We keep hearing the same thing from fabrication shops and small shipyards: they cut long straight edges and weld bevels in steel plate by hand, then spend hours grinding. I want a portable oxy-fuel cutting carriage that drives itself along a track laid loose on the plate, with its own torch. Plate is mostly 10 to 50 mm. It needs a 3 m run in one go, an edge straight within 1 mm per metre, and stepless speed up to 750 mm/min both ways. The cut line should be adjustable from 100 to 300 mm off the track's edge while it's running, in gloves. Bevels up to 45 degrees, leaning either way. The tip must lift 50 mm clear of the plate, and the operator must be able to swing the torch out of the way without disconnecting it.

One person carries it: 18 kg at most for the carriage, 9 kg for any piece of track. It has to stay put when stopped on plate that isn't level, yet roll back freely by hand. It mustn't tip with the torch run right out and the hoses on it. Expect spatter, slag and dust. Supply is 120 V, 60 Hz. Customers have oxygen at 5.2 bar and propane at 0.7 bar, hoses with 9/16-18 UNF nuts (left-hand for fuel), and three-seat nozzles with the 30 degree seat of EN ISO 5172, so it must take those.

We'd sell about 600 a year at around $1,900, so it should cost no more than $750 to build with 3 m of track. We're a general machine shop with a small foundry. I can't pay for tooling that only earns its keep at tens of thousands of pieces, and assembly is three people at benches with hand tools.

**Design reasoning**

**What tips it, and what pulls it**

Two loads shape this machine. The first is the torch hanging out to one side. At the far end of the cut range it stands well outside the wheels, and the carriage may weigh only 18 kg. The second is the pull along the track, which is small: a 15 kg carriage weighs 147 N, of which the driven wheels carry about 100, and at a friction coefficient of 0.2 they slip at about 20 N. More drive force than that is useless.

I could straddle the cut and put the torch between the rails, which balances perfectly, but then the flame crosses every tie. So the torch goes on an arm to the left, and what weight I can shift goes to the right. With the arm square to the track and run fully out, the torch is 344 mm outside the left wheels. Torch and holder weigh about 1.9 kg by estimate, so they tip with 1.9 × 9.81 × 0.344 = 6.4 N m. I lay the motor (1.28 kg) across the carriage into an extension on the right and hang the transformer (0.93 kg) there too. They resist with about 3.5 N m between them. The extension's outer wall is 10 mm thick where 5 mm would do, for the same reason.

**A track one person can carry**

A 3 m run needs about 3.25 m of track, because the wheelbase takes up some of it. In one piece that is over 13 kg. Two 1.8 m sections come to 7.5 kg each and give 3.35 m of travel. Each is a ladder of two 25 × 10 mm steel flats with four welded ties. Aluminium would be lighter, but it is soft under steel wheels and hot slag, and a loose track needs weight to lie still. A tongue hooked over a peg joins the sections, and the groove widens over the last 15 mm to lead the wheels across.

Only the left rail guides. Its 90 degree groove takes a rib on the left drive wheel and the left idler, with 0.1 mm of play each side. Ribs on both sides would bind on every error in the welded gauge, so the right wheels are plain.

**Slow, locked when stopped, free when wanted**

A 24 W, 4,000 rpm brushed motor and 62 mm wheels need 1035:1 for 750 mm/min. A planetary gearmotor wastes less power, but on a slope only its own friction would hold it. I use two worm stages, 30:1 and 23:1, and a 24:36 spur pair. The first worm's lead angle is 4.8 degrees, which locks under grease friction. Worms waste power, but there is plenty: 0.0573 N m × 1035 × 0.2 efficiency / 0.031 m = 383 N at the rim, against 20 N at slip. The pull therefore takes about 5 per cent of the motor's rated torque, drag of seals and grease apart, and its speed hardly sags, so a simple chopper and a knob will do, with no encoder. The cost aim settles that.

A locked worm can't be pushed, so the spur pinion slides out of mesh on its key. A 29 mm fork arm swinging 20 degrees moves it 10 mm, and the teeth are 8 mm wide. A ball plunger holds both positions.

The worms are C45 and their wheels phosphor bronze. Fast worm and axle run in sealed 6001 bearings, the slow shafts in sintered bushes. All of it sits in one grease-filled gearcase, bored in line.

**Body and castings**

At 600 a year a pressure die never pays. A folded sheet box would need separate seats for drive, post and idlers. Gravity die casting in A356 suits the foundry and gives housing, gearcase, arm sleeve, bracket, torch holder, lobed knobs and clutch lever. It asks for about 1.5 degrees of draft and machining stock on the faces that matter. Panels, covers and the heat shield are laser-cut sheet, bent where needed. The shield stands about 6 mm off the torch side.

**Moving the torch in gloves**

A torch clamped by hand along a plain bar would be cheapest, but it can't be trimmed during a cut. So the cross bar carries a rack, and a 16-tooth pinion moves it 63 mm a turn. A round bar would need a key: one degree of roll moves the tip 3 mm. I use 18 mm square C45. Even that has 0.1 mm of play in its guides, so two brass-tipped screws press it down onto their floor. With 25 N at 350 mm beyond the sleeve and 172 mm between its supports, the bar sags 25 × 350² × (350 + 172) / (3 × 210,000 × 8,010) = 0.3 mm. The highest stress is at the bracket's bolt hole, about 13 MPa, or 17 with the bracket on the bar's other end.

The sleeve turns on a 28 mm spigot, which swings the torch away with its hoses on. A slit collar and wing screw lock it. A snagged hose that stops the carriage puts 20 N × 0.4 m = 8 N m on it, and I estimate that it holds 11.

For bevels, a knob squeezes two 34 mm ears together. A 3 N m twist on the M8 stud gives about 1.9 kN, which holds 1,900 × 0.15 × 0.011 = 3.1 N m. The upright torch needs 1.1, and one raised and tilted 45 degrees about 2 by estimate. Height has its own rack and pinion, 43 mm a turn over 140 mm. One casting makes all three 54 mm lobed knobs.

**The torch**

A brass valve body splits the oxygen between a preheat needle valve and a quick cutting valve, and fuel has its own needle valve. Three tubes are silver brazed between body and head, inside a vented 32 mm barrel that two screws hold. Each inlet takes a non-return cartridge; flashback arrestors belong at the regulators. The nozzle is bought, propane type, with a 1.6 mm cutting bore.

**Wires and hoses**

Mains enters the rear panel through a fuse and switch to a safety transformer, so motor, speed knob and direction switch see low voltage only. Housing, both panels and bottom cover are earthed. The hoses arch back from the torch and trail behind the machine.

**Building and servicing it**

The drive is built, greased and closed on the bench, then hung under the deck by four bolts from above on two dowels. Panels, idlers and covers follow, then post, sleeve and bar. The torch is brazed in a jig, degreased for oxygen and leak tested before its barrel goes on. For service the drive drops out whole once the bottom cover, clutch lever, idlers, sill plate, control panel and rating plate are off, and the motor's two leads are unsoldered and unclipped; the rating plate hides one of the four bolts. With the tip nut and the barrel's two screws out, the barrel slides down to show the brazed joints.

**Check against the brief**

- Run of 3 m: met, 3.35 m.
- Straight within 1 mm per metre: to be tested. The ribs allow 0.1 mm each way; the rest is how straight the track lies.
- 750 mm/min: to be tested. The gearing gives 753 at rated motor speed, if the board delivers full voltage.
- Cut line 100 to 300 mm off the track: met for the upright torch, 84 to 335 mm with the arm square. Missed for steep bevels: at 45 degrees inward the line lies at most about 160 mm off, and at 39 degrees outward at least about 260. Can the buyer lay the track to suit, with the line at least about 300 mm off at 45 degrees outward?
- Bevel 45 degrees either way: met with the tip leaning in toward the track. Missed leaning out: at 39 degrees it still gets within 9 mm of the plate, but at 45 it stays 33 mm up. The torch axis sits 49 mm outboard of the pivot, and rises as the tip swings out. Barrel, gas tubes and lift rack must grow by (33 − 9) / cos 45° = 34 mm, which adds about 0.1 kg of brass and loads the bevel lock a little more.
- Tip lift 50 mm: met, 56 mm.
- Swinging the torch away: met, with the tip raised over the rails.
- Mass: met, 15 kg and 7.5 kg per section, as estimated.
- Staying put, rolling free: met by the worm and the clutch, up to a slope of about 7 degrees, where the locked wheels slip. In FREE nothing holds it on a slope. The plunger must hold DRIVE only, so that the clutch spring meshes the pinion again when the lever is let go.
- Not tipping: to be tested on the cutting side, where I estimate that 9 N more on the torch at full reach tips it. Missed elsewhere. Pointing straight back at full reach it is barely stable, and over the extension it tips when run out, so it cuts on the left only, and while swinging the arm is steadied and run in only as far as the housing's corners allow. Ballast in the extension must raise the 9 N, or 8 with the longer torch, above a snagged hose's 20; 2.9 kg are left for it, and it raises the slip force too. Stops on the post must keep the arm on the left, halting it at straight ahead one way and, the other way, far enough short of straight back that a snagged hose can't tip it there either.
- Plate of 10 to 50 mm: to be tested, with the nozzle size changed to suit.
- Supply, gases, hoses and nozzles: met by the threads, seat and transformer chosen.
- Cost of $750: not costed. Gravity dies, open-loop speed control and the shared knob casting serve it.

There is no emergency stop and no stop at the track's end. The direction switch's middle position halts travel, so someone must stand by. A removable stop at each end of the track must catch the carriage; its wheels then slip.

The model that follows has none of these changes yet. Next:

1. Size the ballast, draw the stops and the new detent, and try them on a slope.
2. Draw the longer torch and check the bevel lock.
3. Get the buyer's answer on the track.

Release waits for all three, and for the tests and the costing still open above.

design.py (build123d, millimetres) builds the pieces and their assembly, and ends with product, the parts list, where each made piece names the folder of its shop programs. Its other words: bodies: what moves as one, the first standing still; joins: how the copies of a body hold; joints: a tree, each at 0 in the pose drawn; stops: copies that meet at the end of a range; couples: gears, screws, belts and cables; followers: pushed along until they touch; springs: their two ends; cables: drawn only; order: each copy with the way it comes from, and how far; show: about six seconds of the product at work; yearly: how many are made in a year; spec: the ratings, loads, sizes and flows of such a product; lead: screwed in along its way; drives: what moves each axis; tools: tool points with their payload. Part 1 of 5:

FILE: design.py
"""Rail-guided oxy-fuel cutting carriage, with its ladder track."""
import math
from dataclasses import dataclass
from functools import cache

from build123d import *


UP, DOWN, LEFT, RIGHT, FRONT, BACK = (0, 0, 1), (0, 0, -1), (-1, 0, 0), (1, 0, 0), (0, -1, 0), (0, 1, 0)
SIDES = (-1, 1)
STANDING = (Align.CENTER, Align.CENTER, Align.MIN)
HANGING = (Align.CENTER, Align.CENTER, Align.MAX)
COARSE = {2.5: 0.45, 3: 0.5, 4: 0.7, 5: 0.8, 6: 1, 8: 1.25}  # ISO 261 pitches
POINT = 0.3  # length of a 118 degree drill's point, in diameters


@dataclass(frozen=True)
class Holes:
    """Like holes: their mouths, the way they run, their size and their full depth."""
    at: list
    way: tuple
    d: float
    depth: float
    kind: str = "drilled"  # or flat, reamed, bored, tapped
    lead: float = 0  # chamfer at the mouth
    fine: float = 0  # pitch of a fine thread
    runout: float = 2  # pitches that the drill goes deeper than the tap
    lead_angle: float = 90  # of the chamfer's cone

    @property
    def lead_depth(self):
        return self.lead / math.tan(math.radians(self.lead_angle / 2))

    @property
    def pitch(self):
        return self.fine or COARSE[self.d]

    @property
    def pilot(self):
        """Diameter and depth of the drilled hole."""
        if self.kind == "tapped":
            return round(self.d - self.pitch + 0.01, 1), self.depth + self.runout * self.pitch
        if self.kind in ("reamed", "bored"):
            return round(self.d - 0.2, 1) if self.d <= 13 else round(self.d) - 0.5, self.depth + 1
        return self.d, self.depth


@dataclass(frozen=True)
class Turned:
    """A round piece along z. A step is (diameter, end), or (diameter, end, diameter at the end) for a taper."""
    start: float
    steps: list
    bore: list = ()
    edge: float = 0.4  # lead-in chamfer at ends and shoulders

    @property
    def end(self):
        return self.steps[-1][1]

    def span(self, k):
        """Where step k begins and ends."""
        return self.steps[k - 1][1] if k else self.start, self.steps[k][1]

    def corners(self, inside=False):
        """(radius, z) along the outside or the bore."""
        steps, out = (self.bore, -1) if inside else (self.steps, 1)
        if not steps:
            return [(0, self.start), (0, self.end)]
        starts = [self.start, *(step[1] for step in steps)]
        spans = [(step[0] / 2, z, step[2 if len(step) > 2 else 0] / 2, step[1]) for step, z in zip(steps, starts)]
        points = []
        for k, (r0, z0, r1, z1) in enumerate(spans):
            def broken(j, side):
                if r0 != r1 or z1 - z0 < 2.5 * self.edge:
                    return False
                return not 0 <= j < len(spans) or (out * (r0 - spans[j][side]) > 2 * self.edge and spans[j][3] - spans[j][1] > 2.5)
            points += [(r0 - out * self.edge, z0), (r0, z0 + self.edge)] if broken(k - 1, 2) else [(r0, z0)]
            points += [(r1, z1 - self.edge), (r1 - out * self.edge, z1)] if broken(k + 1, 0) else [(r1, z1)]
        return [p for p, before in zip(points, [None, *points]) if p != before]


@dataclass(frozen=True)
class Gear:
    module: float
    teeth: int
    width: float
    backlash: float = 0.08
    worm_d: float = 0  # pitch diameter of the single-start worm that drives it

    @property
    def d(self):
        return self.module * self.teeth

    @property
    def tip(self):
        return self.d + 2 * self.module

    @property
    def pitch(self):
        return math.pi * self.module

    @property
    def helix(self):
        return math.degrees(math.atan(self.module / self.worm_d)) if self.worm_d else 0


# ---------------------------------------------------------------- general
DRAFT = 1.5
LEAN = math.tan(math.radians(DRAFT))
STOCK = 1  # on cast faces that are machined
SHEET = 1.52  # 16 gauge
PRESSURE_ANGLE = 20
FLANK = math.tan(math.radians(PRESSURE_ANGLE))
KEY_W, KEY_L, KEY_SEAT, KEY_TOP = 4, 10, 3.5, 7.8  # DIN 6885 on a 12 mm shaft; seat and top from the axis
PIN_D, SMALL_PIN_D = 3, 2  # ISO 8752
LUG_SLIT, CROSS_SLIT, CROSS_SLIT_END = 3.2, 2, 2  # the two slits that free a clamp collar; the second stops short of the axis

# ---------------------------------------------------------------- track
SECTIONS, RAIL_L, RAIL_W, RAIL_H, RAIL_R = 2, 1800, 25, 10, 1.5
GROOVE_IN, GROOVE_DEPTH = 8.5, 3  # the running groove lies a third of the way in from each rail's outer edge
RAIL_MIDDLE = RAIL_W / 2 - GROOVE_IN  # from the groove
GAUGE, GUIDE_X, TRACK_Y = 129, -76, 150  # between the grooves; the left one guides; TRACK_Y is the middle of the first section
TRACK_X = GUIDE_X + GAUGE / 2
WHEEL_X = (GUIDE_X, GUIDE_X + GAUGE - RAIL_MIDDLE)  # the plain wheels run along the middle of the right rail
TIE_L, TIE_W, TIE_H = GAUGE - 2 * (RAIL_W - GROOVE_IN), 25, 6
END_TIE_Y = (RAIL_L - TIE_W) / 2
TIE_Y = (-END_TIE_Y, -270, 270, END_TIE_Y)
TONGUE_W, TONGUE_Y, TONGUE_T, TONGUE_R = TIE_L - 0.2, (-22, 45), 3.04, 5  # enters between the next section's rails
FLARE_L, FLARE_DEPTH = 15, 0.6  # the groove widens toward each end, and leads the rib over a joint
PEG_D, PEG_HOLE = 10, 10.2  # the tongue hooks over it
PEG = Turned(0, [(PEG_D - 3, 1.5, PEG_D), (PEG_D, 3.5)])  # with a weld chamfer, dressed flush

# ---------------------------------------------------------------- housing
HALF_W, NOSE_Y, DECK_Y = 90, 168, 116
RIM_Z, PARTING_Z, SILL_Z, DECK_Z = 15, 49, 61, 122
WING_X, WING_NOSE_Y, WING_TOP_Y, WING_Z = 143, 162, 113, 116  # the side extension
WING_WALL = 10  # with the motor and the transformer, it balances the torch at full reach
WALL, EDGE_R = 5, 2
SKIRT_Y, ROOM_Y, RIM_WALL, RAMP_Y, RAMP = 128.5, 122.6, 4.7, 100, 30  # the underside rises toward both ends
SHUT_OFF = 3.2  # degrees that the dies lean where they meet in the panel openings
RAMP_RISE = math.tan(math.radians(RAMP))
RECESS_X, LINTEL_Z, LINTEL_W = 83, 114, 8
PAD_W, PAD_H, PAD_X, PAD_Y, PAD_DRAFT = 20, 2.5, 75, 95, 8
POST_X, POST_Y, POST_PAD_W, POST_PAD_Z = -23, 2, 60, DECK_Z + 2
FOOT_W, FOOT_T, FOOT_R, FOOT_PITCH, POST_PILOT_D = 54, 7, 6, 42, 20
FOOT_SCREWS = [(i * FOOT_PITCH / 2, j * FOOT_PITCH / 2) for i in SIDES for j in SIDES]
PLATE_X, PLATE_Y, PLATE_W, PLATE_L, PLATE_T = 48, 38, 68, 72, 0.76  # rating plate
PLATE_SCREWS = [(i * (PLATE_W / 2 - 5), j * (PLATE_L / 2 - 5)) for i in SIDES for j in SIDES]
SWITCH_AT = (108, 101)  # forward, stop and reverse
SWITCH_POCKET, SWITCH_Z = (13, 14, 1), WING_Z - 3.5  # thins the roof for the switch's nut, and keeps its case from turning
CHEEK_X, CHEEK_Y, CHEEK_Z = 88.5, 113.5, SILL_Z - 3  # a wall beside each panel, where the room opens into the extension
COVER_T, COVER_BEND_R, COVER_X, COVER_Y, WHEEL_WINDOW = 2.66, 3, (1 - HALF_W, WING_X - 1), (RAMP_Y + 2, SKIRT_Y - 2), (16, 50, 3)  # bottom cover
SHIELD_Y, SHIELD_Z, SHIELD_R, SHIELD_GAP = (-127, 50), (20, 80), 6, 8
SHIELD_SEAT_X, SHIELD_SCREWS = -88, [(-90, 68), (20, 68)]
COVER_SCREWS = [*[(7 - HALF_W, y) for y, _ in SHIELD_SCREWS], *[(WING_X - 7, j * 90) for j in SIDES]]  # the left bosses also take the shield's screws
COVER_SINKS = Holes([(x, y, RIM_Z - COVER_T) for x, y in COVER_SCREWS], UP, 4.5, COVER_T + 1, lead=2.23)  # the left heads pass over the rail
BOARD_X, BOARD_Y, BOARD_W, BOARD_L, BOARD_T = 102, 62, 52, 96, 1.6
BOARD_SCREWS = [(i * (BOARD_W / 2 - 5), j * (BOARD_L / 2 - 5)) for i in SIDES for j in SIDES]
BOSS_Z, STANDOFF_L, EARTH_AT, COVER_STUD = 101, 25, (66, 52), (70, 20)
BOARD_Z = BOSS_Z - STANDOFF_L
WIRE_CLIPS = [(108, 45), (70, -30), (87, -3)]  # their screws
TRANSFORMER_AT, CORE_W, CORE_L, CORE_H, CORE_LEG = (94, -82, 95), 66, 55, 32, 11  # EI 66 laminations, hung in the extension
CORE_SCREWS = [(i * (CORE_W - CORE_LEG) / 2, j * (CORE_L - CORE_LEG) / 2) for i in SIDES for j in SIDES]
TRANSFORMER_BOSSES = [(TRANSFORMER_AT[0] + x, TRANSFORMER_AT[1] + y) for x, y in CORE_SCREWS]
COIL_W, COIL_L, COIL_LUGS = CORE_W - 2 * CORE_LEG - 1, CORE_L - 2 * CORE_LEG - 1, {"mains": (-14, -8), "low": (8, 14)}
BOARD_SOCKETS = {  # transformer, motor, potentiometer: place, span of the pins, their holes and number; no plug fits another's socket
    "J1": ((0, 40), 11.88, 1.7, 2), "J2": ((-8, -41), 7.92, 1.7, 2), "J3": ((8, -42), 5, 0.95, 3)}

# ---------------------------------------------------------------- panels
PANEL_Y, PANEL_W, PANEL_H, PANEL_FOOT, PANEL_BEND_R = 119, 162, 51, 35, 1.5
PANEL_PLAY = 0.8  # round the clutch rod and its stop pin, as the panel stands on a cast face
SEAL_LAP, SEAL_Y, SEAL_SQUEEZE = 2.5, (PANEL_Y - 3, PANEL_Y + 2.5), 0.6  # the edge seal round each panel
EARTH_STUDS, EARTH_STUD = [(54, 100), (12, 92)], Turned(0, [(5.5, 1), (4, 8)], edge=0.5)  # x and z behind each panel
SILL_W, SILL_L, SILL_R = 162, 30, 5
SILL_Y, SILL_TOP = PANEL_Y + PANEL_FOOT - 1.5 - SILL_L / 2, SILL_Z + 2 * SHEET
SILL_EYES, SILL_EYE_D = [(76, -135), (66, -146)], 3
FRONT_SCREWS, REAR_SCREWS = [(-71, -128), (71, -128)], [(-71, 128), (25, 128)]
POT_X, POT_Z, POT_HOLE, POT_TAB, POT_TAB_HOLE = 28, 92, 8.3, 11.5, 3
REAR_PARTS = {  # x, z, thread, and the flat that keeps it from turning, from its axis
    "inlet": (66, 98, 16, 7.2), "fuse": (66, 77, 12, 5.2), "toggle": (46, 102, 6, 2.5), "lamp": (46, 83, 10, 4.4)}
REAR_PLAY = 0.1
SPEED_KNOB_D, SPEED_KNOB_L, SPEED_KNOB_GAP = 34, 29, 1.5
SPEED_KNOB = Turned(0, [(SPEED_KNOB_D - 1, 4), (SPEED_KNOB_D - 1, 5, SPEED_KNOB_D), (SPEED_KNOB_D, SPEED_KNOB_L)], edge=1)
SPEED_FLUTES = (6, 7, 2.2)  # count, radius, depth
SPEED_KNOB_RECESS = Holes([(0, 0, 0)], UP, 15, 6, "flat")
SPEED_KNOB_BORE = Holes([(0, 0, 6)], UP, 6, 17, "reamed")
SPEED_KNOB_TAP = Holes([(SPEED_KNOB_D / 2, 0, 13)], LEFT, 4, 16.5, "tapped")

# ---------------------------------------------------------------- drive: 30 x 23 x 36/24 = 1035 to 1
MOTOR_RPM, MOTOR_D, MOTOR_L, MOTOR_FLANGE, MOTOR_FLANGE_T, MOTOR_PITCH = 4000, 58, 92, 60, 5, 50
FAST_GEAR = Gear(1, 30, 10, 0.2, worm_d=12)
SLOW_GEAR = Gear(1.25, 23, 10, 0.2, worm_d=13.25)
PINION_GEAR, AXLE_GEAR = Gear(1, 24, 8), Gear(1, 36, 8)
RATIO = FAST_GEAR.teeth * SLOW_GEAR.teeth * AXLE_GEAR.teeth / PINION_GEAR.teeth
WHEEL_D, WHEEL_W, WHEEL_HUB, RIB_H, RIB_W = 62, 12, 10, 2.2, 5.8  # 753 mm/min at full speed
AXLE_Y, AXLE_Z = 66, RAIL_H + WHEEL_D / 2
SPUR_CENTRES = (PINION_GEAR.d + AXLE_GEAR.d) / 2
SPUR_WAY = (0, -0.8, 0.6)  # from the axle to the output shaft
OUTPUT_Y, OUTPUT_Z = AXLE_Y + SPUR_WAY[1] * SPUR_CENTRES, AXLE_Z + SPUR_WAY[2] * SPUR_CENTRES
COUNTER_X, COUNTER_Z = 8, OUTPUT_Z + (SLOW_GEAR.d + SLOW_GEAR.worm_d) / 2
MOTOR_Y, MOTOR_Z = -22, COUNTER_Z - (FAST_GEAR.d + FAST_GEAR.worm_d) / 2
CASE_X, CASE_Y, CASE_Z = (-63, 36), (-52, 98), (16, 106)
CASE_ROOM_X, CASE_ROOM_Y, CASE_FLOOR, CASE_R = (-54, 26), (-42, 88), 4.5, 4
LIP_X, LIP_Y, LIP_T, EAR_Y, FRONT_BAND_Z = (-60, 47), -80, 8, -59, (64, 96)
GASKET_T, LID_T = 0.5, 2.28  # gasket paper, which doesn't settle under the gearcase bolts
LID_TOP = CASE_Z[1] + GASKET_T + LID_T
CASE_BOLTS = [(-50, -70), (38, -70), (-58.5, 70), (31, 70)]
LID_SCREWS = [(-58.5, 0), (31, 0), (-50, 93), (23, 93)]
DOWELS, DOWEL_D, DOWEL_L, DOWEL_IN = [(-58.5, -30), (31, 50)], 4, 12, 6  # ISO 2338; they hold the axle square to the housing
DOWEL_PLAY = 0.1  # in the housing; they are tight in the gearcase
HOOD_X, HOOD_Y, HOOD_Z, HOOD_T, HOOD_BEND_R = 59, (29, 100), (RIM_Z + 0.5, 76), 0.91, 1  # shuts the plain wheel off from the electrics
HOOD_W, HOOD_H, HOOD_DEPTH, HOOD_TAB, HOOD_GAP = HOOD_Y[1] - HOOD_Y[0], HOOD_Z[1] - HOOD_Z[0], HOOD_X - CASE_X[1], 14, 0.3
HOOD_SCREWS = [(s * 15, HOOD_H + 8) for s in SIDES]  # from the middle of its lower edge
BEARING_BORE, BEARING_D, BEARING_W = 12, 28, 8  # 6001-2RS, clearance C3; tight on the shaft, sliding in the gearcase
BUSH_BORE, BUSH_D, BUSH_SHANK, BUSH_FLANGE, BUSH_FLANGE_T, THRUST_T = 10, 16, 13, 22, 3, 1
JOURNAL_D, SEAT_D, SLIDE_D, END_PLAY, SPIGOT_L = 9.96, 12.01, 11.97, 0.2, 2
RETAINER_D, RETAINER_BORE, RETAINER_PITCH, RETAINER_EAR = 35, 24, 38, 11
SPACER_L = 3
SPACER = Turned(0, [(17, SPACER_L)], [(12.1, SPACER_L)], edge=0.1)
ROD_X, ROD_Z, ROD_D = -38, 88, 8
FORK_ARM, FORK_TIP_R, FORK_NECK, FORK_HUB_R, FORK_W, FORK_GAP, FORK_SWING = 29, 4.5, 5, 14, 22, 13, 20
FORK_THROW = 2 * FORK_ARM * math.sin(math.radians(FORK_SWING / 2))
FORK_CROTCH, PINION_HUB_L = 12, 14
SPUR_X = ROD_X - FORK_THROW / 2 + FORK_TIP_R + PINION_HUB_L + PINION_GEAR.width / 2
PINION_KEY_X = SPUR_X - 2
CLUTCH_SPRING_X = (SPUR_X + PINION_GEAR.width / 2, COUNTER_X - SLOW_GEAR.width / 2)
CLUTCH_SPRING = {"wire": 0.7, "outer": 14.5, "active_coils": 5, "free_length": 27, "fitted_length": CLUTCH_SPRING_X[1] - CLUTCH_SPRING_X[0]}
HUB_D, HUB_END, HUB_PIN = 20, 13.8, 9.5  # worm wheel hubs, from the middle of the teeth
FAST_WORM, SLOW_WORM = (-10, 8), (-12, 12)  # threaded lengths, from the wheel's axis
TANG_W, TANG_L = 4, 5  # the motor's tang drives a slot in the fast worm
DRIVE_SLOT_W = TANG_W + 0.3  # its play takes up the offset between the two shafts
FAST_BEARINGS = (CASE_X[0], CASE_X[1] - SPIGOT_L - BEARING_W - END_PLAY)
AXLE_BEARINGS = (CASE_X[0], CASE_X[1] - BEARING_W - END_PLAY)
INSET = BUSH_SHANK + THRUST_T + END_PLAY  # from a face of the gearcase to a slow shaft's shoulder
FAST_SHAFT = Turned(CASE_X[0] - COUNTER_X, [
    (SEAT_D, CASE_X[0] + BEARING_W - COUNTER_X), (15, FAST_WORM[0] - 6), (9.4, FAST_WORM[0]),
    (FAST_GEAR.worm_d + 2 * FAST_GEAR.module, FAST_WORM[1]), (9.4, FAST_WORM[1] + 6),
    (15, FAST_BEARINGS[1] - COUNTER_X), (SEAT_D, FAST_BEARINGS[1] + BEARING_W - COUNTER_X)])
COUNTERSHAFT = Turned(CASE_Y[0] - OUTPUT_Y, [  # its long end passes over the slow wheel's teeth as it goes in
    (JOURNAL_D, SLOW_WORM[0]), (SLOW_GEAR.worm_d + 2 * SLOW_GEAR.module, SLOW_WORM[1]), (10, SLOW_WORM[1] + 7),
    (14, CASE_Y[1] - INSET - OUTPUT_Y), (JOURNAL_D, CASE_Y[1] - OUTPUT_Y)], edge=0.3)
OUTPUT_SHAFT = Turned(CASE_X[0], [(JOURNAL_D, CASE_X[0] + INSET), (SLIDE_D, CASE_X[1] - INSET), (JOURNAL_D, CASE_X[1])], edge=0.3)
CLIP_SEAT, CLIP_GROOVE_D, CLIP_GROOVE_W = 3, 11.5, 1.1  # DIN 471, 12 x 1; its seat from the wheel's middle
AXLE = Turned(WHEEL_X[0] - WHEEL_W / 2, [
    (SLIDE_D, WHEEL_X[0] - CLIP_SEAT - CLIP_GROOVE_W), (CLIP_GROOVE_D, WHEEL_X[0] - CLIP_SEAT),
    (SEAT_D, SPUR_X + AXLE_GEAR.width / 2), (16, AXLE_BEARINGS[1]), (SEAT_D, WHEEL_X[1] + CLIP_SEAT),
    (CLIP_GROOVE_D, WHEEL_X[1] + CLIP_SEAT + CLIP_GROOVE_W), (SLIDE_D, WHEEL_X[1] + WHEEL_W / 2)])
AXLE_KEYS = (WHEEL_X[0] + 4, SPUR_X - 4, WHEEL_X[1] - 4)
KEYED_BORE = 12.02


def tread(d, ribbed):
    """Steps of a wheel's rim; a guide wheel has a 90 degree rib for the rail's groove."""
    land, top = RIB_W / 2 - RIB_H, d + 2 * RIB_H
    rib = [(d, -RIB_W / 2), (d, -land, top), (top, land), (top, RIB_W / 2, d)]
    return [*(rib if ribbed else []), (d, WHEEL_W / 2)]


GUIDE_WHEEL, PLAIN_WHEEL = (Turned(-WHEEL_W / 2, [*tread(WHEEL_D, ribbed), (26, WHEEL_HUB)], [(24, -CLIP_SEAT), (KEYED_BORE, WHEEL_HUB)]) for ribbed in (True, False))
FAST_HUB_END = MOTOR_Y - CASE_Y[0] - INSET  # it is the countershaft's front thrust collar
FAST_WHEEL, SLOW_WHEEL = (Turned(-g.width / 2, [(g.tip, g.width / 2), (HUB_D, end)], [(bore, end)])
                          for g, end, bore in ((FAST_GEAR, FAST_HUB_END, BUSH_BORE), (SLOW_GEAR, HUB_END, 12)))
HUB_PIN_HOLE = Holes([(HUB_D / 2, 0, HUB_PIN)], LEFT, PIN_D, HUB_D)
COUNTER_PIN_HOLE = Holes([(5, 0, MOTOR_Y - HUB_PIN - OUTPUT_Y)], LEFT, PIN_D, 10)
OUTPUT_PIN_HOLE = Holes([(6, 0, COUNTER_X + HUB_PIN)], LEFT, PIN_D, 12)
SLIDING_PINION = Turned(-4 - PINION_HUB_L, [(21, -4), (PINION_GEAR.tip, 4)], [(KEYED_BORE, 4)])
AXLE_WHEEL = Turned(CASE_X[0] + BEARING_W + SPACER_L - SPUR_X, [(HUB_D, -4), (AXLE_GEAR.tip, 4)], [(KEYED_BORE, 4)])
DETENT_D, PLUNGER_GAP = 2.7, 0.2  # holds 140 N mm, against 95 N mm of the clutch spring
LEVER_Y, LEVER_T, LEVER_HUB_R, LEVER_ARM_T, LEVER_DRAFT = -120, 8, 8, 5.5, 4
LEVER_STOP_R, LEVER_DROOP = 15.5, 17  # radius of the paddle and of the stop pin behind it; the arm's angle under level in DRIVE
PADDLE_ROOT, PADDLE_TIP, PADDLE_H = (13.5, 7.5), (11, 3.5), 20  # width and thickness; it lies level in DRIVE
CLUTCH_ROD = Turned(LEVER_Y - LEVER_T, [(ROD_D, CASE_Y[0] - 0.9), (6, CASE_Y[0] - 0.1), (ROD_D, CASE_Y[1] + 0.1), (6, CASE_Y[1] + 0.9), (ROD_D, CASE_Y[1] + 3)])
ROD_PIN_HOLES = Holes([(ROD_D / 2, 0, y) for y in (LEVER_Y - LEVER_T / 2, OUTPUT_Y)], LEFT, PIN_D, ROD_D)
FORK_BORE = Holes([(0, 0, FORK_W / 2)], DOWN, 8.03, FORK_W + 1, "reamed", 0.4)
FORK_PIN_HOLE = Holes([(0, FORK_HUB_R, 0)], FRONT, PIN_D, FORK_HUB_R + 11)
DETENTS = [Holes([tuple(-FORK_HUB_R * way)], tuple(way), DETENT_D, 2) for way in (Vector(RIGHT).rotate(Axis.Z, s * FORK_SWING / 2) for s in SIDES)]
LEVER_BORE = Holes([(0, 0, 0)], UP, 8.03, LEVER_T + 1, "reamed", 0.4)
LEVER_STOP_HOLE = Holes([(-LEVER_STOP_R, 0, 0)], UP, PIN_D, 9)
LEVER_PIN_WAY = Vector(BACK).rotate(Axis.Z, -FORK_SWING / 2 - LEVER_DROOP)
LEVER_PIN_HOLE = Holes([tuple(LEVER_HUB_R * LEVER_PIN_WAY + (0, 0, LEVER_T / 2))], tuple(-LEVER_PIN_WAY), PIN_D, 2 * LEVER_HUB_R + 1)

CASE_W = CASE_X[1] - CASE_X[0]
SEAT_LEAD = 0.5  # chamfer at both mouths of each bearing and bush seat
MOTOR_SCREWS = [(MOTOR_Y + i * MOTOR_PITCH / 2, MOTOR_Z + j * MOTOR_PITCH / 2) for i in SIDES for j in SIDES]
RETAINERS = [(CASE_X[0], AXLE_Y, AXLE_Z, -1), (CASE_X[0], MOTOR_Y, MOTOR_Z, -1), (CASE_X[1], AXLE_Y, AXLE_Z, 1)]  # place and side
RETAINER_SCREWS = [(x, y + j * RETAINER_PITCH / 2, z, side) for x, y, z, side in RETAINERS for j in SIDES]
CASE_TOP_HOLES = [
    Holes([(x, y, CASE_Z[1]) for x, y in CASE_BOLTS], DOWN, 5, 12, "tapped"),
    Holes([(x, y, CASE_Z[1]) for x, y in LID_SCREWS], DOWN, 4, 9, "tapped"),
    Holes([(x, y, CASE_Z[1]) for x, y in DOWELS], DOWN, DOWEL_D, DOWEL_IN, "reamed")]
CASE_RIGHT_HOLES = [
    Holes([(CASE_X[1], AXLE_Y, AXLE_Z), (CASE_X[1], MOTOR_Y, MOTOR_Z)], LEFT, BEARING_D + 0.01, CASE_W + 1, "bored", SEAT_LEAD),  # H7
    Holes([(CASE_X[1], OUTPUT_Y, OUTPUT_Z)], LEFT, BUSH_D, CASE_W + 1, "reamed", SEAT_LEAD),
    Holes([(CASE_X[1], y, z) for y, z in MOTOR_SCREWS] + [p[:3] for p in RETAINER_SCREWS if p[3] > 0], LEFT, 4, 8.3, "tapped"),
    Holes([(CASE_X[1], sum(HOOD_Y) / 2 + u, HOOD_Z[0] + v) for u, v in HOOD_SCREWS], LEFT, 4, 7.5, "tapped")]
CASE_LEFT_HOLES = [
    Holes([p[:3] for p in RETAINER_SCREWS if p[3] < 0], RIGHT, 4, 15.5, "tapped"),
    Holes([(CASE_X[0], OUTPUT_Y, ROD_Z)], RIGHT, 6, 13, "tapped")]
CASE_REAR_HOLES = [
    Holes([(COUNTER_X, CASE_Y[1], COUNTER_Z)], FRONT, BUSH_D, CASE_Y[1] - CASE_Y[0] + 1, "reamed", SEAT_LEAD),
    Holes([(ROD_X, CASE_Y[1], ROD_Z)], FRONT, ROD_D + 0.2, 12, lead=0.4)]
CASE_FRONT_HOLES = [Holes([(ROD_X, CASE_Y[0], ROD_Z)], BACK, ROD_D + 0.2, 12, lead=0.4)]

# ---------------------------------------------------------------- idlers
IDLER_Y, IDLER_D, CASTOR_TOP, CASTOR_W, CASTOR_L, CASTOR_WEB, CASTOR_GAP = -146, 26, 48, 20, 14, 8, WHEEL_W + 0.3
IDLER_Z = RAIL_H + IDLER_D / 2
CASTOR_H = CASTOR_TOP - IDLER_Z
GUIDE_IDLER, PLAIN_IDLER = (Turned(-WHEEL_W / 2, tread(IDLER_D, ribbed), [(10, WHEEL_W / 2)]) for ribbed in (True, False))
IDLER_PIN = Turned(-2, [(9, 0), (5.96, CASTOR_W + 0.1), (5, CASTOR_W + 0.9), (5.96, CASTOR_W + 2.5)], edge=0.3)
CASTOR_EYES = Holes([(CASTOR_W / 2, 0, 0)], LEFT, 6, CASTOR_W + 1, "reamed", 0.3)
CASTOR_TAP = Holes([(0, 0, CASTOR_H)], DOWN, 5, CASTOR_WEB + 2, "tapped")
FORK_SLOT_PLAY = 0.12
FORK_SLOT_Y = [IDLER_Y + s * (CASTOR_L + FORK_SLOT_PLAY) / 2 for s in SIDES]  # a slot in the housing holds each fork straight
FORK_BOSS_Z = CASTOR_TOP - 3.5

BOLT_SEAT_Z, BOLT_BOSS_D, IDLER_BOSS_D = DECK_Z - 5.5, 15, 22
ROOM_BOSSES = [  # places, lower face and diameter
    (CASE_BOLTS + DOWELS, LID_TOP - STOCK, BOLT_BOSS_D), (COVER_SCREWS, RIM_Z - STOCK, 11), ([EARTH_AT, *WIRE_CLIPS], BOSS_Z, 10),
    ([(BOARD_X + x, BOARD_Y + y) for x, y in BOARD_SCREWS], BOSS_Z, 8), (TRANSFORMER_BOSSES, TRANSFORMER_AT[2], 9),
    ([(POST_X + x, POST_Y + y) for x, y in FOOT_SCREWS], DECK_Z - WALL - 4, 12)]
NOSE_BOSSES = [([(x, IDLER_Y) for x in WHEEL_X], FORK_BOSS_Z, IDLER_BOSS_D), (FRONT_SCREWS + REAR_SCREWS, PARTING_Z - 2, 9)]
HOUSING_TOP_HOLES = [
    Holes([(x, y, DECK_Z) for x, y in CASE_BOLTS], DOWN, 9.5, DECK_Z - BOLT_SEAT_Z, "flat"),
    Holes([(x, y, BOLT_SEAT_Z) for x, y in CASE_BOLTS], DOWN, 5.5, 9),
    Holes([(POST_X, POST_Y, POST_PAD_Z)], DOWN, POST_PILOT_D, 4, "flat"),
    Holes([(POST_X + x, POST_Y + y, POST_PAD_Z) for x, y in FOOT_SCREWS], DOWN, 5, 13, "tapped"),
    Holes([(i * PAD_X, j * PAD_Y, DECK_Z + PAD_H) for i in SIDES for j in SIDES], DOWN, 5, 10, "tapped"),
    Holes([(PLATE_X + x, PLATE_Y + y, DECK_Z) for x, y in PLATE_SCREWS], DOWN, 3, 7, "tapped"),
    Holes([(*SWITCH_AT, WING_Z)], DOWN, 6.2, WALL)]
SILL_TAPS = Holes([(x, y, SILL_Z) for x, y in FRONT_SCREWS + REAR_SCREWS], DOWN, 4, 10, "tapped")
HOUSING_UNDER_HOLES = [
    Holes([(x, y, LID_TOP - STOCK) for x, y in CASE_BOLTS + DOWELS], UP, BOLT_BOSS_D + 3, STOCK, "flat"),
    Holes([(x, y, RIM_Z) for x, y in COVER_SCREWS], UP, 4, 9, "tapped"),
    Holes([(x, IDLER_Y, CASTOR_TOP) for x in WHEEL_X], UP, 5.2, SILL_Z - CASTOR_TOP + 1)]
HOUSING_INNER_HOLES = [
    Holes([(x, y, LID_TOP) for x, y in DOWELS], UP, DOWEL_D + DOWEL_PLAY, 4.5, "reamed"),
    Holes([(BOARD_X + x, BOARD_Y + y, BOSS_Z) for x, y in BOARD_SCREWS], UP, 3, 7.5, "tapped"),
    Holes([(x, y, TRANSFORMER_AT[2]) for x, y in TRANSFORMER_BOSSES], UP, 4, 10, "tapped"),
    Holes([(x, y, BOSS_Z) for x, y in (EARTH_AT, *WIRE_CLIPS)], UP, 4, 9, "tapped")]
HOUSING_SIDE_HOLES = [
    Holes([(-HALF_W, y, z) for y, z in SHIELD_SCREWS], RIGHT, 10, HALF_W + SHIELD_SEAT_X, "flat"),
    Holes([(SHIELD_SEAT_X, y, z) for y, z in SHIELD_SCREWS], RIGHT, 4, 8, "tapped")]

# ---------------------------------------------------------------- cross arm: from where the bar's axis crosses the post's
BAR_Z, SWIVEL = 196, -4
COLUMN_W, COLUMN_Z, BOSS_D = 40, (-44, 19), 43
ROUND = 0.55  # fullness of a section that is a circle; at 1 it is nearly square
COLUMN_SECTIONS = [  # height, width, depth, fullness: from the round boss through a waist to the square head
    *[(z, BOSS_D, BOSS_D, ROUND) for z in (COLUMN_Z[0] - 2 * STOCK, -42, -38, -34)], (-30, 42.5, 42.5, ROUND), (-26, 41, 40, 0.6), (-21, 38.5, 36.5, 0.72),
    (-12, 38, 36, 0.85), (3, COLUMN_W, COLUMN_W, 0.9), (13, 39.5, 37, 0.9), (COLUMN_Z[1], 35, 29, 0.9)]
SLEEVE_D, SLEEVE_CORE_D, SLEEVE_PRINT_D, SLEEVE_CORE_X = 33, 25, 15, (-14, 108)
END_BLOCK_X, END_BLOCK_W = (112, 138), 30
PINION_BOX_X, PINION_BOX_Y, PINION_BOX_Z = (-47, -12), (-38, 15), (-12, 20.5)
PINION_BOX_FACE, PINION_BOX_R = 18, 2.5  # the front face, between two 45 degree chamfers
BAR_W, BAR_R, BAR_X, GUIDE_PLAY, BAR_SPIGOT_D, BAR_SPIGOT_L = 18, 2, (-140, 295), 0.1, 14.96, 21
FEED_OUT, FEED_IN = 160, 91  # out until the bar's square ends in the end block; in until the bracket is at the pinion box
FEED_GEAR, FEED_X, FEED_Y = Gear(1.25, 16, 8), -32, -17.5
FEED_RACK_W, FEED_RACK_H, FEED_RACK_X, FEED_GAPS = 10, 5, (-139, 294), range(-24, 81)  # gaps counted from the pinion
FEED_PITCH_Y = FEED_Y + FEED_GEAR.d / 2
FEED_TIP_Y = FEED_PITCH_Y - FEED_GEAR.module
RACK_BED_Y, RACK_GROOVE_W = FEED_TIP_Y + FEED_RACK_H, FEED_RACK_W + 0.1
FEED_RACK_SCREWS = (FEED_RACK_X[0] + 5, FEED_RACK_X[1] - 5)
FEED_RACK_HOLES = Holes([(x, FEED_TIP_Y, 0) for x in FEED_RACK_SCREWS], BACK, 3.4, FEED_RACK_H + 1, lead=1.66)
STOP_X, STOP_SLOT_W, STOP_SLOT_DEPTH = 125, 5.4, 2.5
STOP_SLOT_X = (STOP_X - FEED_IN - 2.5, STOP_X + FEED_OUT + 2.5)
GUIDE_Z, GIB_Y = GUIDE_PLAY / 2, 5  # two brass-tipped screws hold the bar down on the floor of its guide, so that it can't roll
BRACKET_BOLT_OUT = 12  # from the shoulder of either spigot: the bracket fits both ends of the bar
BRACKET_BOLT_X = BAR_X[0] - BRACKET_BOLT_OUT
BAR_SHOULDER_D, BAR_OVER_CORNERS, BAR_CHAMFER = 17, 24.5, 2  # a turned chamfer breaks the square's ends
CROSS_BAR = Turned(BAR_X[0] - BAR_SPIGOT_L, [
    (BAR_SPIGOT_D, BAR_X[0]), (BAR_SHOULDER_D, BAR_X[0] + BAR_CHAMFER, BAR_OVER_CORNERS), (BAR_OVER_CORNERS, BAR_X[1] - BAR_CHAMFER),
    (BAR_OVER_CORNERS, BAR_X[1], BAR_SHOULDER_D), (BAR_SPIGOT_D, BAR_X[1] + BAR_SPIGOT_L)], edge=0.8)
BAR_TAPS = Holes([(x, RACK_BED_Y, 0) for x in FEED_RACK_SCREWS], BACK, 3, 6.5, "tapped")
BAR_BOLT_HOLES = Holes([(x, 0, BAR_SPIGOT_D / 2) for x in (BRACKET_BOLT_X, BAR_X[1] + BRACKET_BOLT_OUT)], DOWN, 5.1, 16)
PINION_POCKET_Y, PINION_POCKET_H, PINION_POCKET_R, PINION_POCKET_END = (-31, -3), 8.6, 3.3, FEED_X + 11.7
SPINDLE_FLAT, SPINDLE_SEAT_D = 3.1, 8
KNOB_D, KNOB_T, KNOB_L, KNOB_HUB_D, KNOB_CROWN, KNOB_PIN_Z, KNOB_SEAT_L = 54, 13, 34, 21, 1.5, 8, 16
KNOB_LOBES, KNOB_HOLLOW = (8, 9, 3), (20, 6)  # count, radius and depth of the scallops; radius and depth of the hollow underneath
KNOB_LOBE_R, KNOB_EDGE_R = 4, 1.5
KNOB_BORE = Holes([(0, 0, 0)], UP, 10, KNOB_SEAT_L + 1, "reamed", 0.4)
KNOB_PIN_HOLE = Holes([(KNOB_HUB_D / 2 + 0.3, 0, KNOB_PIN_Z)], LEFT, PIN_D, KNOB_HUB_D + 1)
FRICTION_T, WAVE_T = 1.6, 0.5
FEED_KNOB_Z = PINION_BOX_Z[1] + BUSH_FLANGE_T
FEED_SPINDLE = Turned(PINION_BOX_Z[0] - 11, [(6, PINION_BOX_Z[0] - 0.3), (5.96, -4), (7.97, 4.2), (JOURNAL_D, FEED_KNOB_Z + KNOB_SEAT_L)], edge=0.3)
FEED_PIN_HOLE = Holes([(5, 0, FEED_KNOB_Z + KNOB_PIN_Z)], LEFT, PIN_D, 10)
FEED_PINION = Turned(-4, [(FEED_GEAR.tip, 4)], [(6, 4)], edge=0.1)
POST_SPIGOT_D, POST_SPIGOT_L, POST_GROOVE_D, POST_GROOVE_W = 28, 25, 23, 5.4
POST_SCREW_Z, POST_SCREW_WAY = -36, Vector(FRONT).rotate(Axis.Z, -28)  # its tip runs in the groove and keeps the arm on, free to turn all round
CLAMP_X, CLAMP_BACK, CLAMP_SLIT_Z = (-18.5, 12), 30, -24
CLAMP_SCREW = (CLAMP_X[0] + 2 * STOCK, 22, (COLUMN_Z[0] + CLAMP_SLIT_Z) / 2)
POST_H = BAR_Z + COLUMN_Z[0] - POST_PAD_Z
POST_GROOVE_Z = BAR_Z + POST_SCREW_Z - POST_PAD_Z
POST = Turned(-3, [
    (POST_PILOT_D - 0.15, 0), (73, FOOT_T), (35, POST_H), (POST_SPIGOT_D - 0.04, POST_GROOVE_Z - POST_GROOVE_W / 2),
    (POST_GROOVE_D, POST_GROOVE_Z + POST_GROOVE_W / 2), (POST_SPIGOT_D - 0.04, POST_H + POST_SPIGOT_L)], edge=0.6)
FOOT_HOLES = Holes([(x, y, FOOT_T) for x, y in FOOT_SCREWS], DOWN, 5.5, FOOT_T + 1)
SLEEVE_UNDER_HOLES = [
    Holes([(0, 0, COLUMN_Z[0])], UP, POST_SPIGOT_D, POST_SPIGOT_L + 0.5, "bored", 0.5),
    Holes([(FEED_X, FEED_Y, PINION_BOX_Z[0] - 2 * STOCK)], UP, 18, 2 * STOCK, "flat")]
SLEEVE_TOP_HOLES = [
    Holes([(FEED_X, FEED_Y, PINION_BOX_Z[1] + 2 * STOCK)], DOWN, BUSH_FLANGE + 1, 2 * STOCK, "flat"),
    Holes([(FEED_X, FEED_Y, PINION_BOX_Z[1])], DOWN, BUSH_D, 7.2, "bored", 0.5),
    Holes([(FEED_X, FEED_Y, PINION_BOX_Z[1])], DOWN, 10.5, PINION_BOX_Z[1] - 2),
    Holes([(FEED_X, FEED_Y, PINION_BOX_Z[1])], DOWN, 6, PINION_BOX_Z[1] - PINION_BOX_Z[0] + 1, "reamed")]
SLEEVE_JIG_HOLES = [
    Holes([tuple(POST_SCREW_WAY * BOSS_D / 2 + (0, 0, POST_SCREW_Z))], tuple(-POST_SCREW_WAY), 5, 10, "tapped"),
    Holes([CLAMP_SCREW], RIGHT, 6.6, -CLAMP_SCREW[0] - 1),
    Holes([(0, *CLAMP_SCREW[1:])], RIGHT, 6, CLAMP_X[1] + 2, "tapped"),
    Holes([(STOP_X, END_BLOCK_W / 2, 0)], FRONT, 5, 8, "tapped"),
    Holes([(STOP_X, s * GIB_Y, END_BLOCK_W / 2) for s in SIDES], DOWN, 5, 8, "tapped")]
CLAMP_SEAT = Holes([(CLAMP_SCREW[0] - 3, *CLAMP_SCREW[1:])], RIGHT, 14, 3, "flat")

# ---------------------------------------------------------------- bevel bracket (from the pivot) and torch holder (from the torch's axis)
PIVOT_X, TORCH_X, TORCH_Y, BEVEL_RANGE = -188, -237, -6, 45
EAR_D, EAR_T, HOLDER_EAR_T, WEB_H = 34, 12, 14, 24
BRACKET_X, BRACKET_BACK = (EAR_D / 2 + 3, BAR_X[0] - PIVOT_X), 18
PIVOT_HOLE = Holes([(0, 0, 0)], FRONT, 10, EAR_T + 2, "reamed", 0.4)
BRACKET_SOCKET = Holes([(BRACKET_X[1], -TORCH_Y, 0)], LEFT, 15, BAR_SPIGOT_L + 0.5, "bored", 0.5)
BRACKET_SEAT_Z = WEB_H / 2 - 1.4
BRACKET_SEATS = [Holes([(BRACKET_BOLT_X - PIVOT_X, -TORCH_Y, s * WEB_H / 2)], (0, 0, -s), 13, WEB_H / 2 - BRACKET_SEAT_Z, "flat") for s in SIDES]
BRACKET_BOLT_HOLE = Holes([(BRACKET_BOLT_X - PIVOT_X, -TORCH_Y, BRACKET_SEAT_Z)], DOWN, 5.1, WEB_H)
BRACKET_SLIT_Y, BRACKET_SLIT = 13, 3.2  # lets the bolt close the socket on the bar
CLAMP_WASHER_T = 2
STUD_KNOB_Z = EAR_T + CLAMP_WASHER_T
BEVEL_STUD = Turned(-HOLDER_EAR_T, [(8, -1), (6.3, 1.5), (JOURNAL_D, STUD_KNOB_Z + KNOB_SEAT_L)])
STUD_PIN_HOLE = Holes([(5, 0, STUD_KNOB_Z + KNOB_PIN_Z)], LEFT, PIN_D, 10)
BARREL_D, BARREL_WALL, BARREL_Z, BARREL_FLAT = 32, 2.5, (-222, -5), 15.5  # machine torch barrel to EN 874
HOLDER_D, HOLDER_Z, HOLDER_CORE_D, EAR_X = 43, (-58, 17), 28, PIVOT_X - TORCH_X
LUG_W, LUG_FRONT, LUG_H, LUG_SCREW_Y = 30, 31, 19, -24
LUG_Z = (HOLDER_Z[1] - LUG_H / 2, HOLDER_Z[0] + LUG_H / 2)
HOLDER_PAD = (20, 23)
CROSS_SLIT_Z = (HOLDER_Z[1] - LUG_H - CROSS_SLIT, HOLDER_Z[0] + LUG_H)  # their lower faces
SPINE_W, SPINE_Y = 20, 27
LIFT_GEAR, LIFT_Y, LIFT_Z = Gear(0.8, 17, 10), 27.5, -20
LIFT_BOX_X, LIFT_BOX_H, LIFT_BOX_Y = (-27, 20), 27, 40
LIFT_KNOB_X = -30
LIFT_PINION = Turned(LIFT_KNOB_X - KNOB_SEAT_L, [
    (JOURNAL_D, LIFT_KNOB_X), (15.95, -18), (11, -5), (LIFT_GEAR.tip, 5), (11, 8), (5.96, LIFT_BOX_X[1] + 0.3), (6, LIFT_BOX_X[1] + 11)], edge=0.3)
LIFT_PIN_HOLE = Holes([(5, 0, LIFT_KNOB_X - KNOB_PIN_Z)], LEFT, PIN_D, 10)
LIFT_RACK_W, LIFT_RACK_H, RACK_WAY_W, RACK_WAY_TO = 10, 6, 10.15, 21.8
HOLDER_BORE = Holes([(0, 0, HOLDER_Z[1])], DOWN, BARREL_D + 0.15, HOLDER_Z[1] - HOLDER_Z[0] + 2, "bored", 0.6)
LUG_SEAT_X = -LUG_W / 2 + 1
HOLDER_LEFT_HOLES = [
    Holes([(LIFT_BOX_X[0], LIFT_Y, LIFT_Z)], RIGHT, 16, 34, "bored", 0.5),
    Holes([(LIFT_BOX_X[0], LIFT_Y, LIFT_Z)], RIGHT, 6, 49, "reamed"),
    Holes([(LUG_SEAT_X - 1, LUG_SCREW_Y, z) for z in LUG_Z], RIGHT, 12, 1, "flat"),
    Holes([(LUG_SEAT_X, LUG_SCREW_Y, z) for z in LUG_Z], RIGHT, 5.5, -LUG_SEAT_X),
    Holes([(0, LUG_SCREW_Y, z) for z in LUG_Z], RIGHT, 5, LUG_W / 2 + 2, "tapped")]
LIFT_WASHER_SEAT = Holes([(LIFT_BOX_X[1] + 2, LIFT_Y, LIFT_Z)], LEFT, 18, 2, "flat")
EAR_FACE_X = 25
EAR_TAP = Holes([(EAR_X, 0, 0)], BACK, 8, HOLDER_EAR_T + 3, "tapped")

# ---------------------------------------------------------------- torch: from the underside of its valve body
TORCH_Z = 110  # over the pivot
LIFT_UP, LIFT_DOWN = 47, TORCH_Z - HOLDER_Z[1]
LIFT_STOP_Z = HOLDER_Z[0] - TORCH_Z - LIFT_UP - 2.75  # this screw holds the barrel to the head, and its own head is the upper stop
LIFT_RACK_Z, LIFT_GAPS = (BARREL_Z[0], -23), range(-24, 42)
LIFT_TIP_Y = BARREL_FLAT + LIFT_RACK_H
LIFT_RACK_HOLE = Holes([(0, LIFT_TIP_Y, LIFT_STOP_Z)], FRONT, 3.1, LIFT_RACK_H + 1)
BARREL_PILOT = Holes([(0, BARREL_FLAT, LIFT_STOP_Z)], FRONT, 3.1, 4)
BARREL_SCREW_Z, BARREL_SCREW_SUNK, PLUG_IN_D = -10, 0.4, BARREL_D - 2 * BARREL_WALL - 0.2
BARREL_HOLE = Holes([(0, -BARREL_D / 2, BARREL_SCREW_Z)], BACK, 3.2, 4, lead=1.76 + BARREL_SCREW_SUNK)
VENT_WAY = Vector(BACK).rotate(Axis.Z, 40)  # the barrel is a vented sleeve, which comes off to show the gas tubes' joints
BARREL_VENTS = Holes([tuple(VENT_WAY * BARREL_D / 2 + (0, 0, z)) for z in (-20, -208)], tuple(-VENT_WAY), 3, 4)
BODY_W, BODY_H, BODY_BACK, BODY_EDGE_R, NECK_D, BODY_SPIGOT_Z = 50, 24, 21, 4, 30, -15
INLET_X, INLET_Y, INLET_R, INLET_Z, SOCKET_L = 16, -8, 9, 29, 6
TUBE_X, TUBE_Y, PREHEAT_TUBE_D, CUTTING_TUBE_D, TUBE_WALL, BRAZE_GAP = 8, 4, 6, 8, 1, 0.1
NEEDLE_SPLAY, NEEDLE_ROOT, NEEDLE_SEAT, NEEDLE_MOUTH, NEEDLE_OPEN = 30, (6, -6, 8), 7.5, 26.5, 1  # seat and mouth from the root
NEEDLE_NUT = (NEEDLE_SEAT + 3.2, NEEDLE_MOUTH - 8)  # the thread that a needle runs in
NEEDLES = [(Vector(s * NEEDLE_ROOT[0], *NEEDLE_ROOT[1:]), Vector(BACK).rotate(Axis.Z, -s * NEEDLE_SPLAY)) for s in SIDES]  # fuel, oxygen
GALLERY_Z, POPPET_SEAT_Z, POPPET_LIFT, PLUG_L = 16, 12, 2, 3
SOFT_SEAT = (11.1, 4, 1.5)  # the rubber washer that the poppet shuts on: outside, bore, thickness
CHAMBER_Z = POPPET_SEAT_Z - SOFT_SEAT[2]
RING_CORD, RING_RECESS = 1.5, 2  # O-rings, squeezed by a fifth
RING_LEAD = {"lead": 0.35, "lead_angle": 60}  # leads a ring into its recess
GLAND_NECK, BONNET_NECK = 8.6, 10.6  # each carries an O-ring in a recess of the valve body

GALLERIES = [  # mouth, way and length of each plugged cross drilling
    *[((s * BODY_W / 2, *NEEDLE_ROOT[1:]), (-s, 0, 0), BODY_W / 2 - NEEDLE_ROOT[0] + 1) for s in SIDES],
    ((BODY_W / 2, INLET_Y, GALLERY_Z), LEFT, BODY_W / 2 + 1), ((0, INLET_Y - INLET_R, GALLERY_Z), BACK, 13)]
BODY_TOP_HOLES = [
    Holes([(s * INLET_X, INLET_Y, INLET_Z) for s in SIDES], DOWN, 10, SOCKET_L, "flat"),
    Holes([(s * INLET_X, INLET_Y, INLET_Z) for s in SIDES], DOWN, 5, 23),
    Holes([(0, 0, BODY_H)], DOWN, 11, BODY_H - CHAMBER_Z, "flat"),
    Holes([(0, 0, BODY_H)], DOWN, BONNET_NECK + 1.6 * RING_CORD, RING_RECESS, "flat", **RING_LEAD),
    Holes([(0, 0, BODY_H - RING_RECESS)], DOWN, 12, 5.6, "tapped", fine=1),
    Holes([(0, 0, CHAMBER_Z)], DOWN, 4, 20.5)]
BODY_UNDER_HOLES = [
    Holes([(0, 0, BODY_SPIGOT_Z)], UP, CUTTING_TUBE_D + BRAZE_GAP, SOCKET_L, "flat"),
    Holes([(s * TUBE_X, TUBE_Y, BODY_SPIGOT_Z) for s in SIDES], UP, PREHEAT_TUBE_D + BRAZE_GAP, SOCKET_L, "flat"),
    Holes([(s * TUBE_X, TUBE_Y, BODY_SPIGOT_Z) for s in SIDES], UP, 3, NEEDLE_ROOT[2] - BODY_SPIGOT_Z)]
NEEDLE_HOLES = [[
    Holes([tuple(root + way * NEEDLE_MOUTH)], tuple(-way), GLAND_NECK + 1.6 * RING_CORD, RING_RECESS, "flat", **RING_LEAD),
    Holes([tuple(root + way * (NEEDLE_MOUTH - RING_RECESS))], tuple(-way), 10, 5.1, "tapped", fine=1, runout=0.8),
    Holes([tuple(root + way * NEEDLE_NUT[1])], tuple(-way), 8, NEEDLE_NUT[1] - NEEDLE_NUT[0], "tapped", fine=1),
    Holes([tuple(root + way * NEEDLE_MOUTH)], tuple(-way), 3, NEEDLE_MOUTH)] for root, way in NEEDLES]
BODY_JIG_HOLES = [
    *[Holes([at], way, d, depth) for at, way, length in GALLERIES for d, depth in ((4.1, PLUG_L), (3, length))],
    Holes([(0, -PLUG_IN_D / 2, BARREL_SCREW_Z)], BACK, 3, 6.7, "tapped")]
GALLERY_PLUG = Turned(0, [(4, PLUG_L)], edge=0.2)
HOSE_THREAD_D, HOSE_PITCH, NIPPLE_THREAD = 14.29, 25.4 / 18, (8, 17)  # CGA size B, 9/16-18 UNF
HOSE_SEAT_Z, HOSE_SEAT_SPREAD = 12.7, 2 * math.tan(math.radians(35))  # its 70 degree seat


def hose_seat_d(z):
    return 5 + (z - HOSE_SEAT_Z) * HOSE_SEAT_SPREAD


NIPPLE = Turned(0.5 - SOCKET_L, [(10 - BRAZE_GAP, 0), (16, 5), (12.2, NIPPLE_THREAD[0]), (HOSE_THREAD_D, NIPPLE_THREAD[1])],
                [(5, HOSE_SEAT_Z), (5, NIPPLE_THREAD[1], hose_seat_d(NIPPLE_THREAD[1]))], edge=0.6)
CHECK_SOCKET = Holes([(0, 0, NIPPLE.end)], DOWN, 8, 15, "reamed")  # for a non-return cartridge in each inlet
STEM_D, RING_GROOVE_D = 5.95, 3.5  # for an O-ring 3.5 x 1.5
NEEDLE = Turned(-2.4, [(1.5, 1.6, 4), (4, 5), (8, 11.5), (STEM_D, 18), (RING_GROOVE_D, 20), (STEM_D, 40)], edge=0.3)  # from its seat line
NEEDLE_PIN_Z, HANDWHEEL_Z = 37, 27
NEEDLE_PIN_HOLE = Holes([(3, 0, NEEDLE_PIN_Z)], LEFT, SMALL_PIN_D, 6)
GLAND, GLAND_AF = Turned(-5.5, [(10, -RING_RECESS), (GLAND_NECK, 0), (14.5, 5), (10, 7)], [(6, 7)], edge=0.3), 13
HANDWHEEL_D, HANDWHEEL_T, HANDWHEEL_FLUTES = 24, 7, (10, 2.6, 1.1)
HANDWHEEL = Turned(0, [(HANDWHEEL_D, HANDWHEEL_T), (11, 13)], [(6, 13)], edge=0.8)
HANDWHEEL_PIN_HOLE = Holes([(5.5, 0, NEEDLE_PIN_Z - HANDWHEEL_Z)], LEFT, SMALL_PIN_D, 11)
BONNET_TOP, BONNET_TOP_D = 18, 13.5  # its top is round, so the lever works at whatever angle the thread draws tight
BONNET, BONNET_AF = Turned(-6, [(12, -RING_RECESS), (BONNET_NECK, 0), (15, 11), (BONNET_TOP_D, BONNET_TOP)], [(8.6, 6), (6, BONNET_TOP)], edge=0.3), 14
POPPET = Turned(-1, [(2, 2.2, 8.4), (8.4, 4), (STEM_D, 22), (RING_GROOVE_D, 24), (STEM_D, 36.5), (STEM_D, 37.4, 5.2)], edge=0.3)  # from its seat line
POPPET_Z = POPPET_SEAT_Z + POPPET_LIFT
POPPET_SPRING = {"wire": 1.1, "outer": 8.35, "active_coils": 5, "free_length": 18, "fitted_length": 12}  # 27 N on the seat, against 8 N of gas
CAM_SHUT, CAM_R, CAM_W, CAM_SLOT, CAM_TOP = 5, 2, 11, 6.4, 9  # the cutting lever's cam, from its pin
CAM_STOP, CAM_SWING = 3.4, 94.5  # the slot's end, which meets the stem when the lever is folded
CAM_PLAY = 0.5  # under the folded lever, so that the poppet rests on its seat
CAM_OPEN = CAM_SHUT + CAM_PLAY + POPPET_LIFT
CAM_PIN_Z = BODY_H + BONNET_TOP + CAM_OPEN
HEEL_Y, HEEL_Z = -8.5, (-CAM_OPEN - 3, -4)  # stops the lever upright against the bonnet; the two hose nuts keep it facing the front
HEEL_FACE_Y = -math.sqrt(BONNET_TOP_D ** 2 - CAM_SLOT ** 2) / 2
THUMB_W, THUMB_L, THUMB_T, THUMB_TOP, THUMB_NECK = 15, 22, 3, 43, 7
POPPET_PIN_HOLE = Holes([(3, 0, CAM_PIN_Z - POPPET_Z)], LEFT, SMALL_PIN_D, 6)
CAM_PIN_HOLE = Holes([(CAM_W / 2, 0, 0)], LEFT, SMALL_PIN_D + 0.1, CAM_W)
HEAD_Z, HEAD_L, SEAT_L, SEAT_TOP_D, SEAT_MOUTH_D = -250, 36, 15, 9, 17  # three-seat tip to EN ISO 5172, 30 degree cone
TUBE_PLAY = 1  # the tubes bottom in the valve body and end short in the head, whose place the brazing jig sets
TUBE_Z = (HEAD_Z + HEAD_L - SOCKET_L + TUBE_PLAY, BODY_SPIGOT_Z + SOCKET_L)


def seat_d(z):
    return SEAT_MOUTH_D - (SEAT_MOUTH_D - SEAT_TOP_D) * z / SEAT_L


def head_port(side, z):
    """The stepped drilling from a preheat tube's socket to the seat, which it meets at z."""
    start = Vector(side * TUBE_X, TUBE_Y, HEAD_L - SOCKET_L)
    run = Vector(start.X, start.Y).normalized() * (seat_d(z) / 2) + Vector(0, 0, z) - start
    return [Holes([tuple(start - run.normalized())], tuple(run.normalized()), d, depth) for d, depth in ((2.5, 14), (2, run.length + 1))]


FUEL_GROOVE, OXYGEN_GROOVE = (3.5, 6), (9.5, 12)
TORCH_HEAD = Turned(0, [(22, 9), (19.8, 12), (24, BARREL_Z[0] - HEAD_Z), (PLUG_IN_D, HEAD_L)], [(SEAT_MOUTH_D, SEAT_L + 1, seat_d(SEAT_L + 1)), (6, HEAD_L)])
HEAD_SOCKETS = [
    Holes([(0, 0, HEAD_L)], DOWN, CUTTING_TUBE_D + BRAZE_GAP, SOCKET_L, "flat"),
    Holes([(s * TUBE_X, TUBE_Y, HEAD_L) for s in SIDES], DOWN, PREHEAT_TUBE_D + BRAZE_GAP, SOCKET_L, "flat")]
HEAD_PORTS = head_port(-1, FUEL_GROOVE[0] + 0.3) + head_port(1, OXYGEN_GROOVE[0] + 0.5)
HEAD_TAP = Holes([(0, PLUG_IN_D / 2, LIFT_STOP_Z - HEAD_Z)], FRONT, 3, 5, "tapped")
HEAD_AF, HEAD_FLAT_Z = 22, (13, 27)  # for a second spanner, against the tip nut's
# The tip is a two-piece propane nozzle. Its jets (1.2 mm2) meter the preheat oxygen into wider bores and slots (10.6 mm2 each),
# so the fuel groove stays under 0.4 bar with the oxygen needle wide open.
TIP_END, TIP_RECESS, SPLINE_D, SPLINE_TOP = -47, 1, 7, -39
TIP_CORE = Turned(TIP_END + TIP_RECESS, [
    (SPLINE_D - 0.04, SPLINE_TOP), (5.4, -2.5), (19, -0.5), (seat_d(-0.5), FUEL_GROOVE[0], seat_d(FUEL_GROOVE[0])), (7, FUEL_GROOVE[1]),
    (seat_d(FUEL_GROOVE[1]), OXYGEN_GROOVE[0], seat_d(OXYGEN_GROOVE[0])), (7, OXYGEN_GROOVE[1]), (seat_d(OXYGEN_GROOVE[1]), SEAT_L, SEAT_TOP_D)], edge=0.2)
TIP_THROAT, TIP_ORIFICE = Holes([(0, 0, SEAT_L)], DOWN, 3.4, 44), Holes([(0, 0, TIP_END)], UP, 1.6, 18)
SIX_PLACES = [Vector(4.4, 0).rotate(Axis.Z, 60 * k) for k in range(6)]
OXYGEN_JETS = Holes([(p.X, p.Y, OXYGEN_GROOVE[0]) for p in SIX_PLACES], DOWN, 0.5, 4)
MIXING_HOLES = Holes([(p.X, p.Y, -2.5) for p in SIX_PLACES], UP, 1.5, 6.5)
FLAME_SLOTS, SLOT_W, SLOT_DEPTH = 16, 0.6, 1.1
TIP_SHELL = Turned(TIP_END, [(10, -18, 15), (15, -4.5), (19, -2.5)], [(SPLINE_D, SPLINE_TOP - 1), (8, -15.5), (10.5, -2.5)], edge=0.2)
TIP_NUT, TIP_NUT_AF = Turned(-7.5, [(21, -3.5, 28), (28, 8), (28, 11, 25)], [(15.2, -4.5), (20.5, 11)]), 25
TIP_NUT_THREAD = Holes([(0, 0, 11)], DOWN, 22, 12.5, "tapped", fine=1.5)
OUTSIDE_THREADS = {name: (profile.steps[k][0], pitch, *profile.span(k)) for name, profile, k, pitch in (  # diameter, pitch, from, to
    ("Needle", NEEDLE, 2, 1), ("Gland", GLAND, 0, 1), ("Bonnet", BONNET, 0, 1), ("Torch head", TORCH_HEAD, 0, TIP_NUT_THREAD.pitch),
    ("Fuel nipple", NIPPLE, 3, HOSE_PITCH), ("Oxygen nipple", NIPPLE, 3, HOSE_PITCH),
    ("Bevel stud", BEVEL_STUD, 0, COARSE[8]), ("Feed spindle", FEED_SPINDLE, 0, COARSE[6]), ("Lift pinion", LIFT_PINION, 6, COARSE[6]))}
INSIDE_THREADS = {"Valve body": BODY_TOP_HOLES + NEEDLE_HOLES[0] + NEEDLE_HOLES[1], "Tip nut": [TIP_NUT_THREAD], "Torch holder": [EAR_TAP]}

# ---------------------------------------------------------------- catalogue units
BALL_PLUNGER_D = 6  # thread, M
BALL_PLUNGER_L = 14  # body length, without the nose
BALL_PLUNGER_NOSE = 3.5  # ball diameter
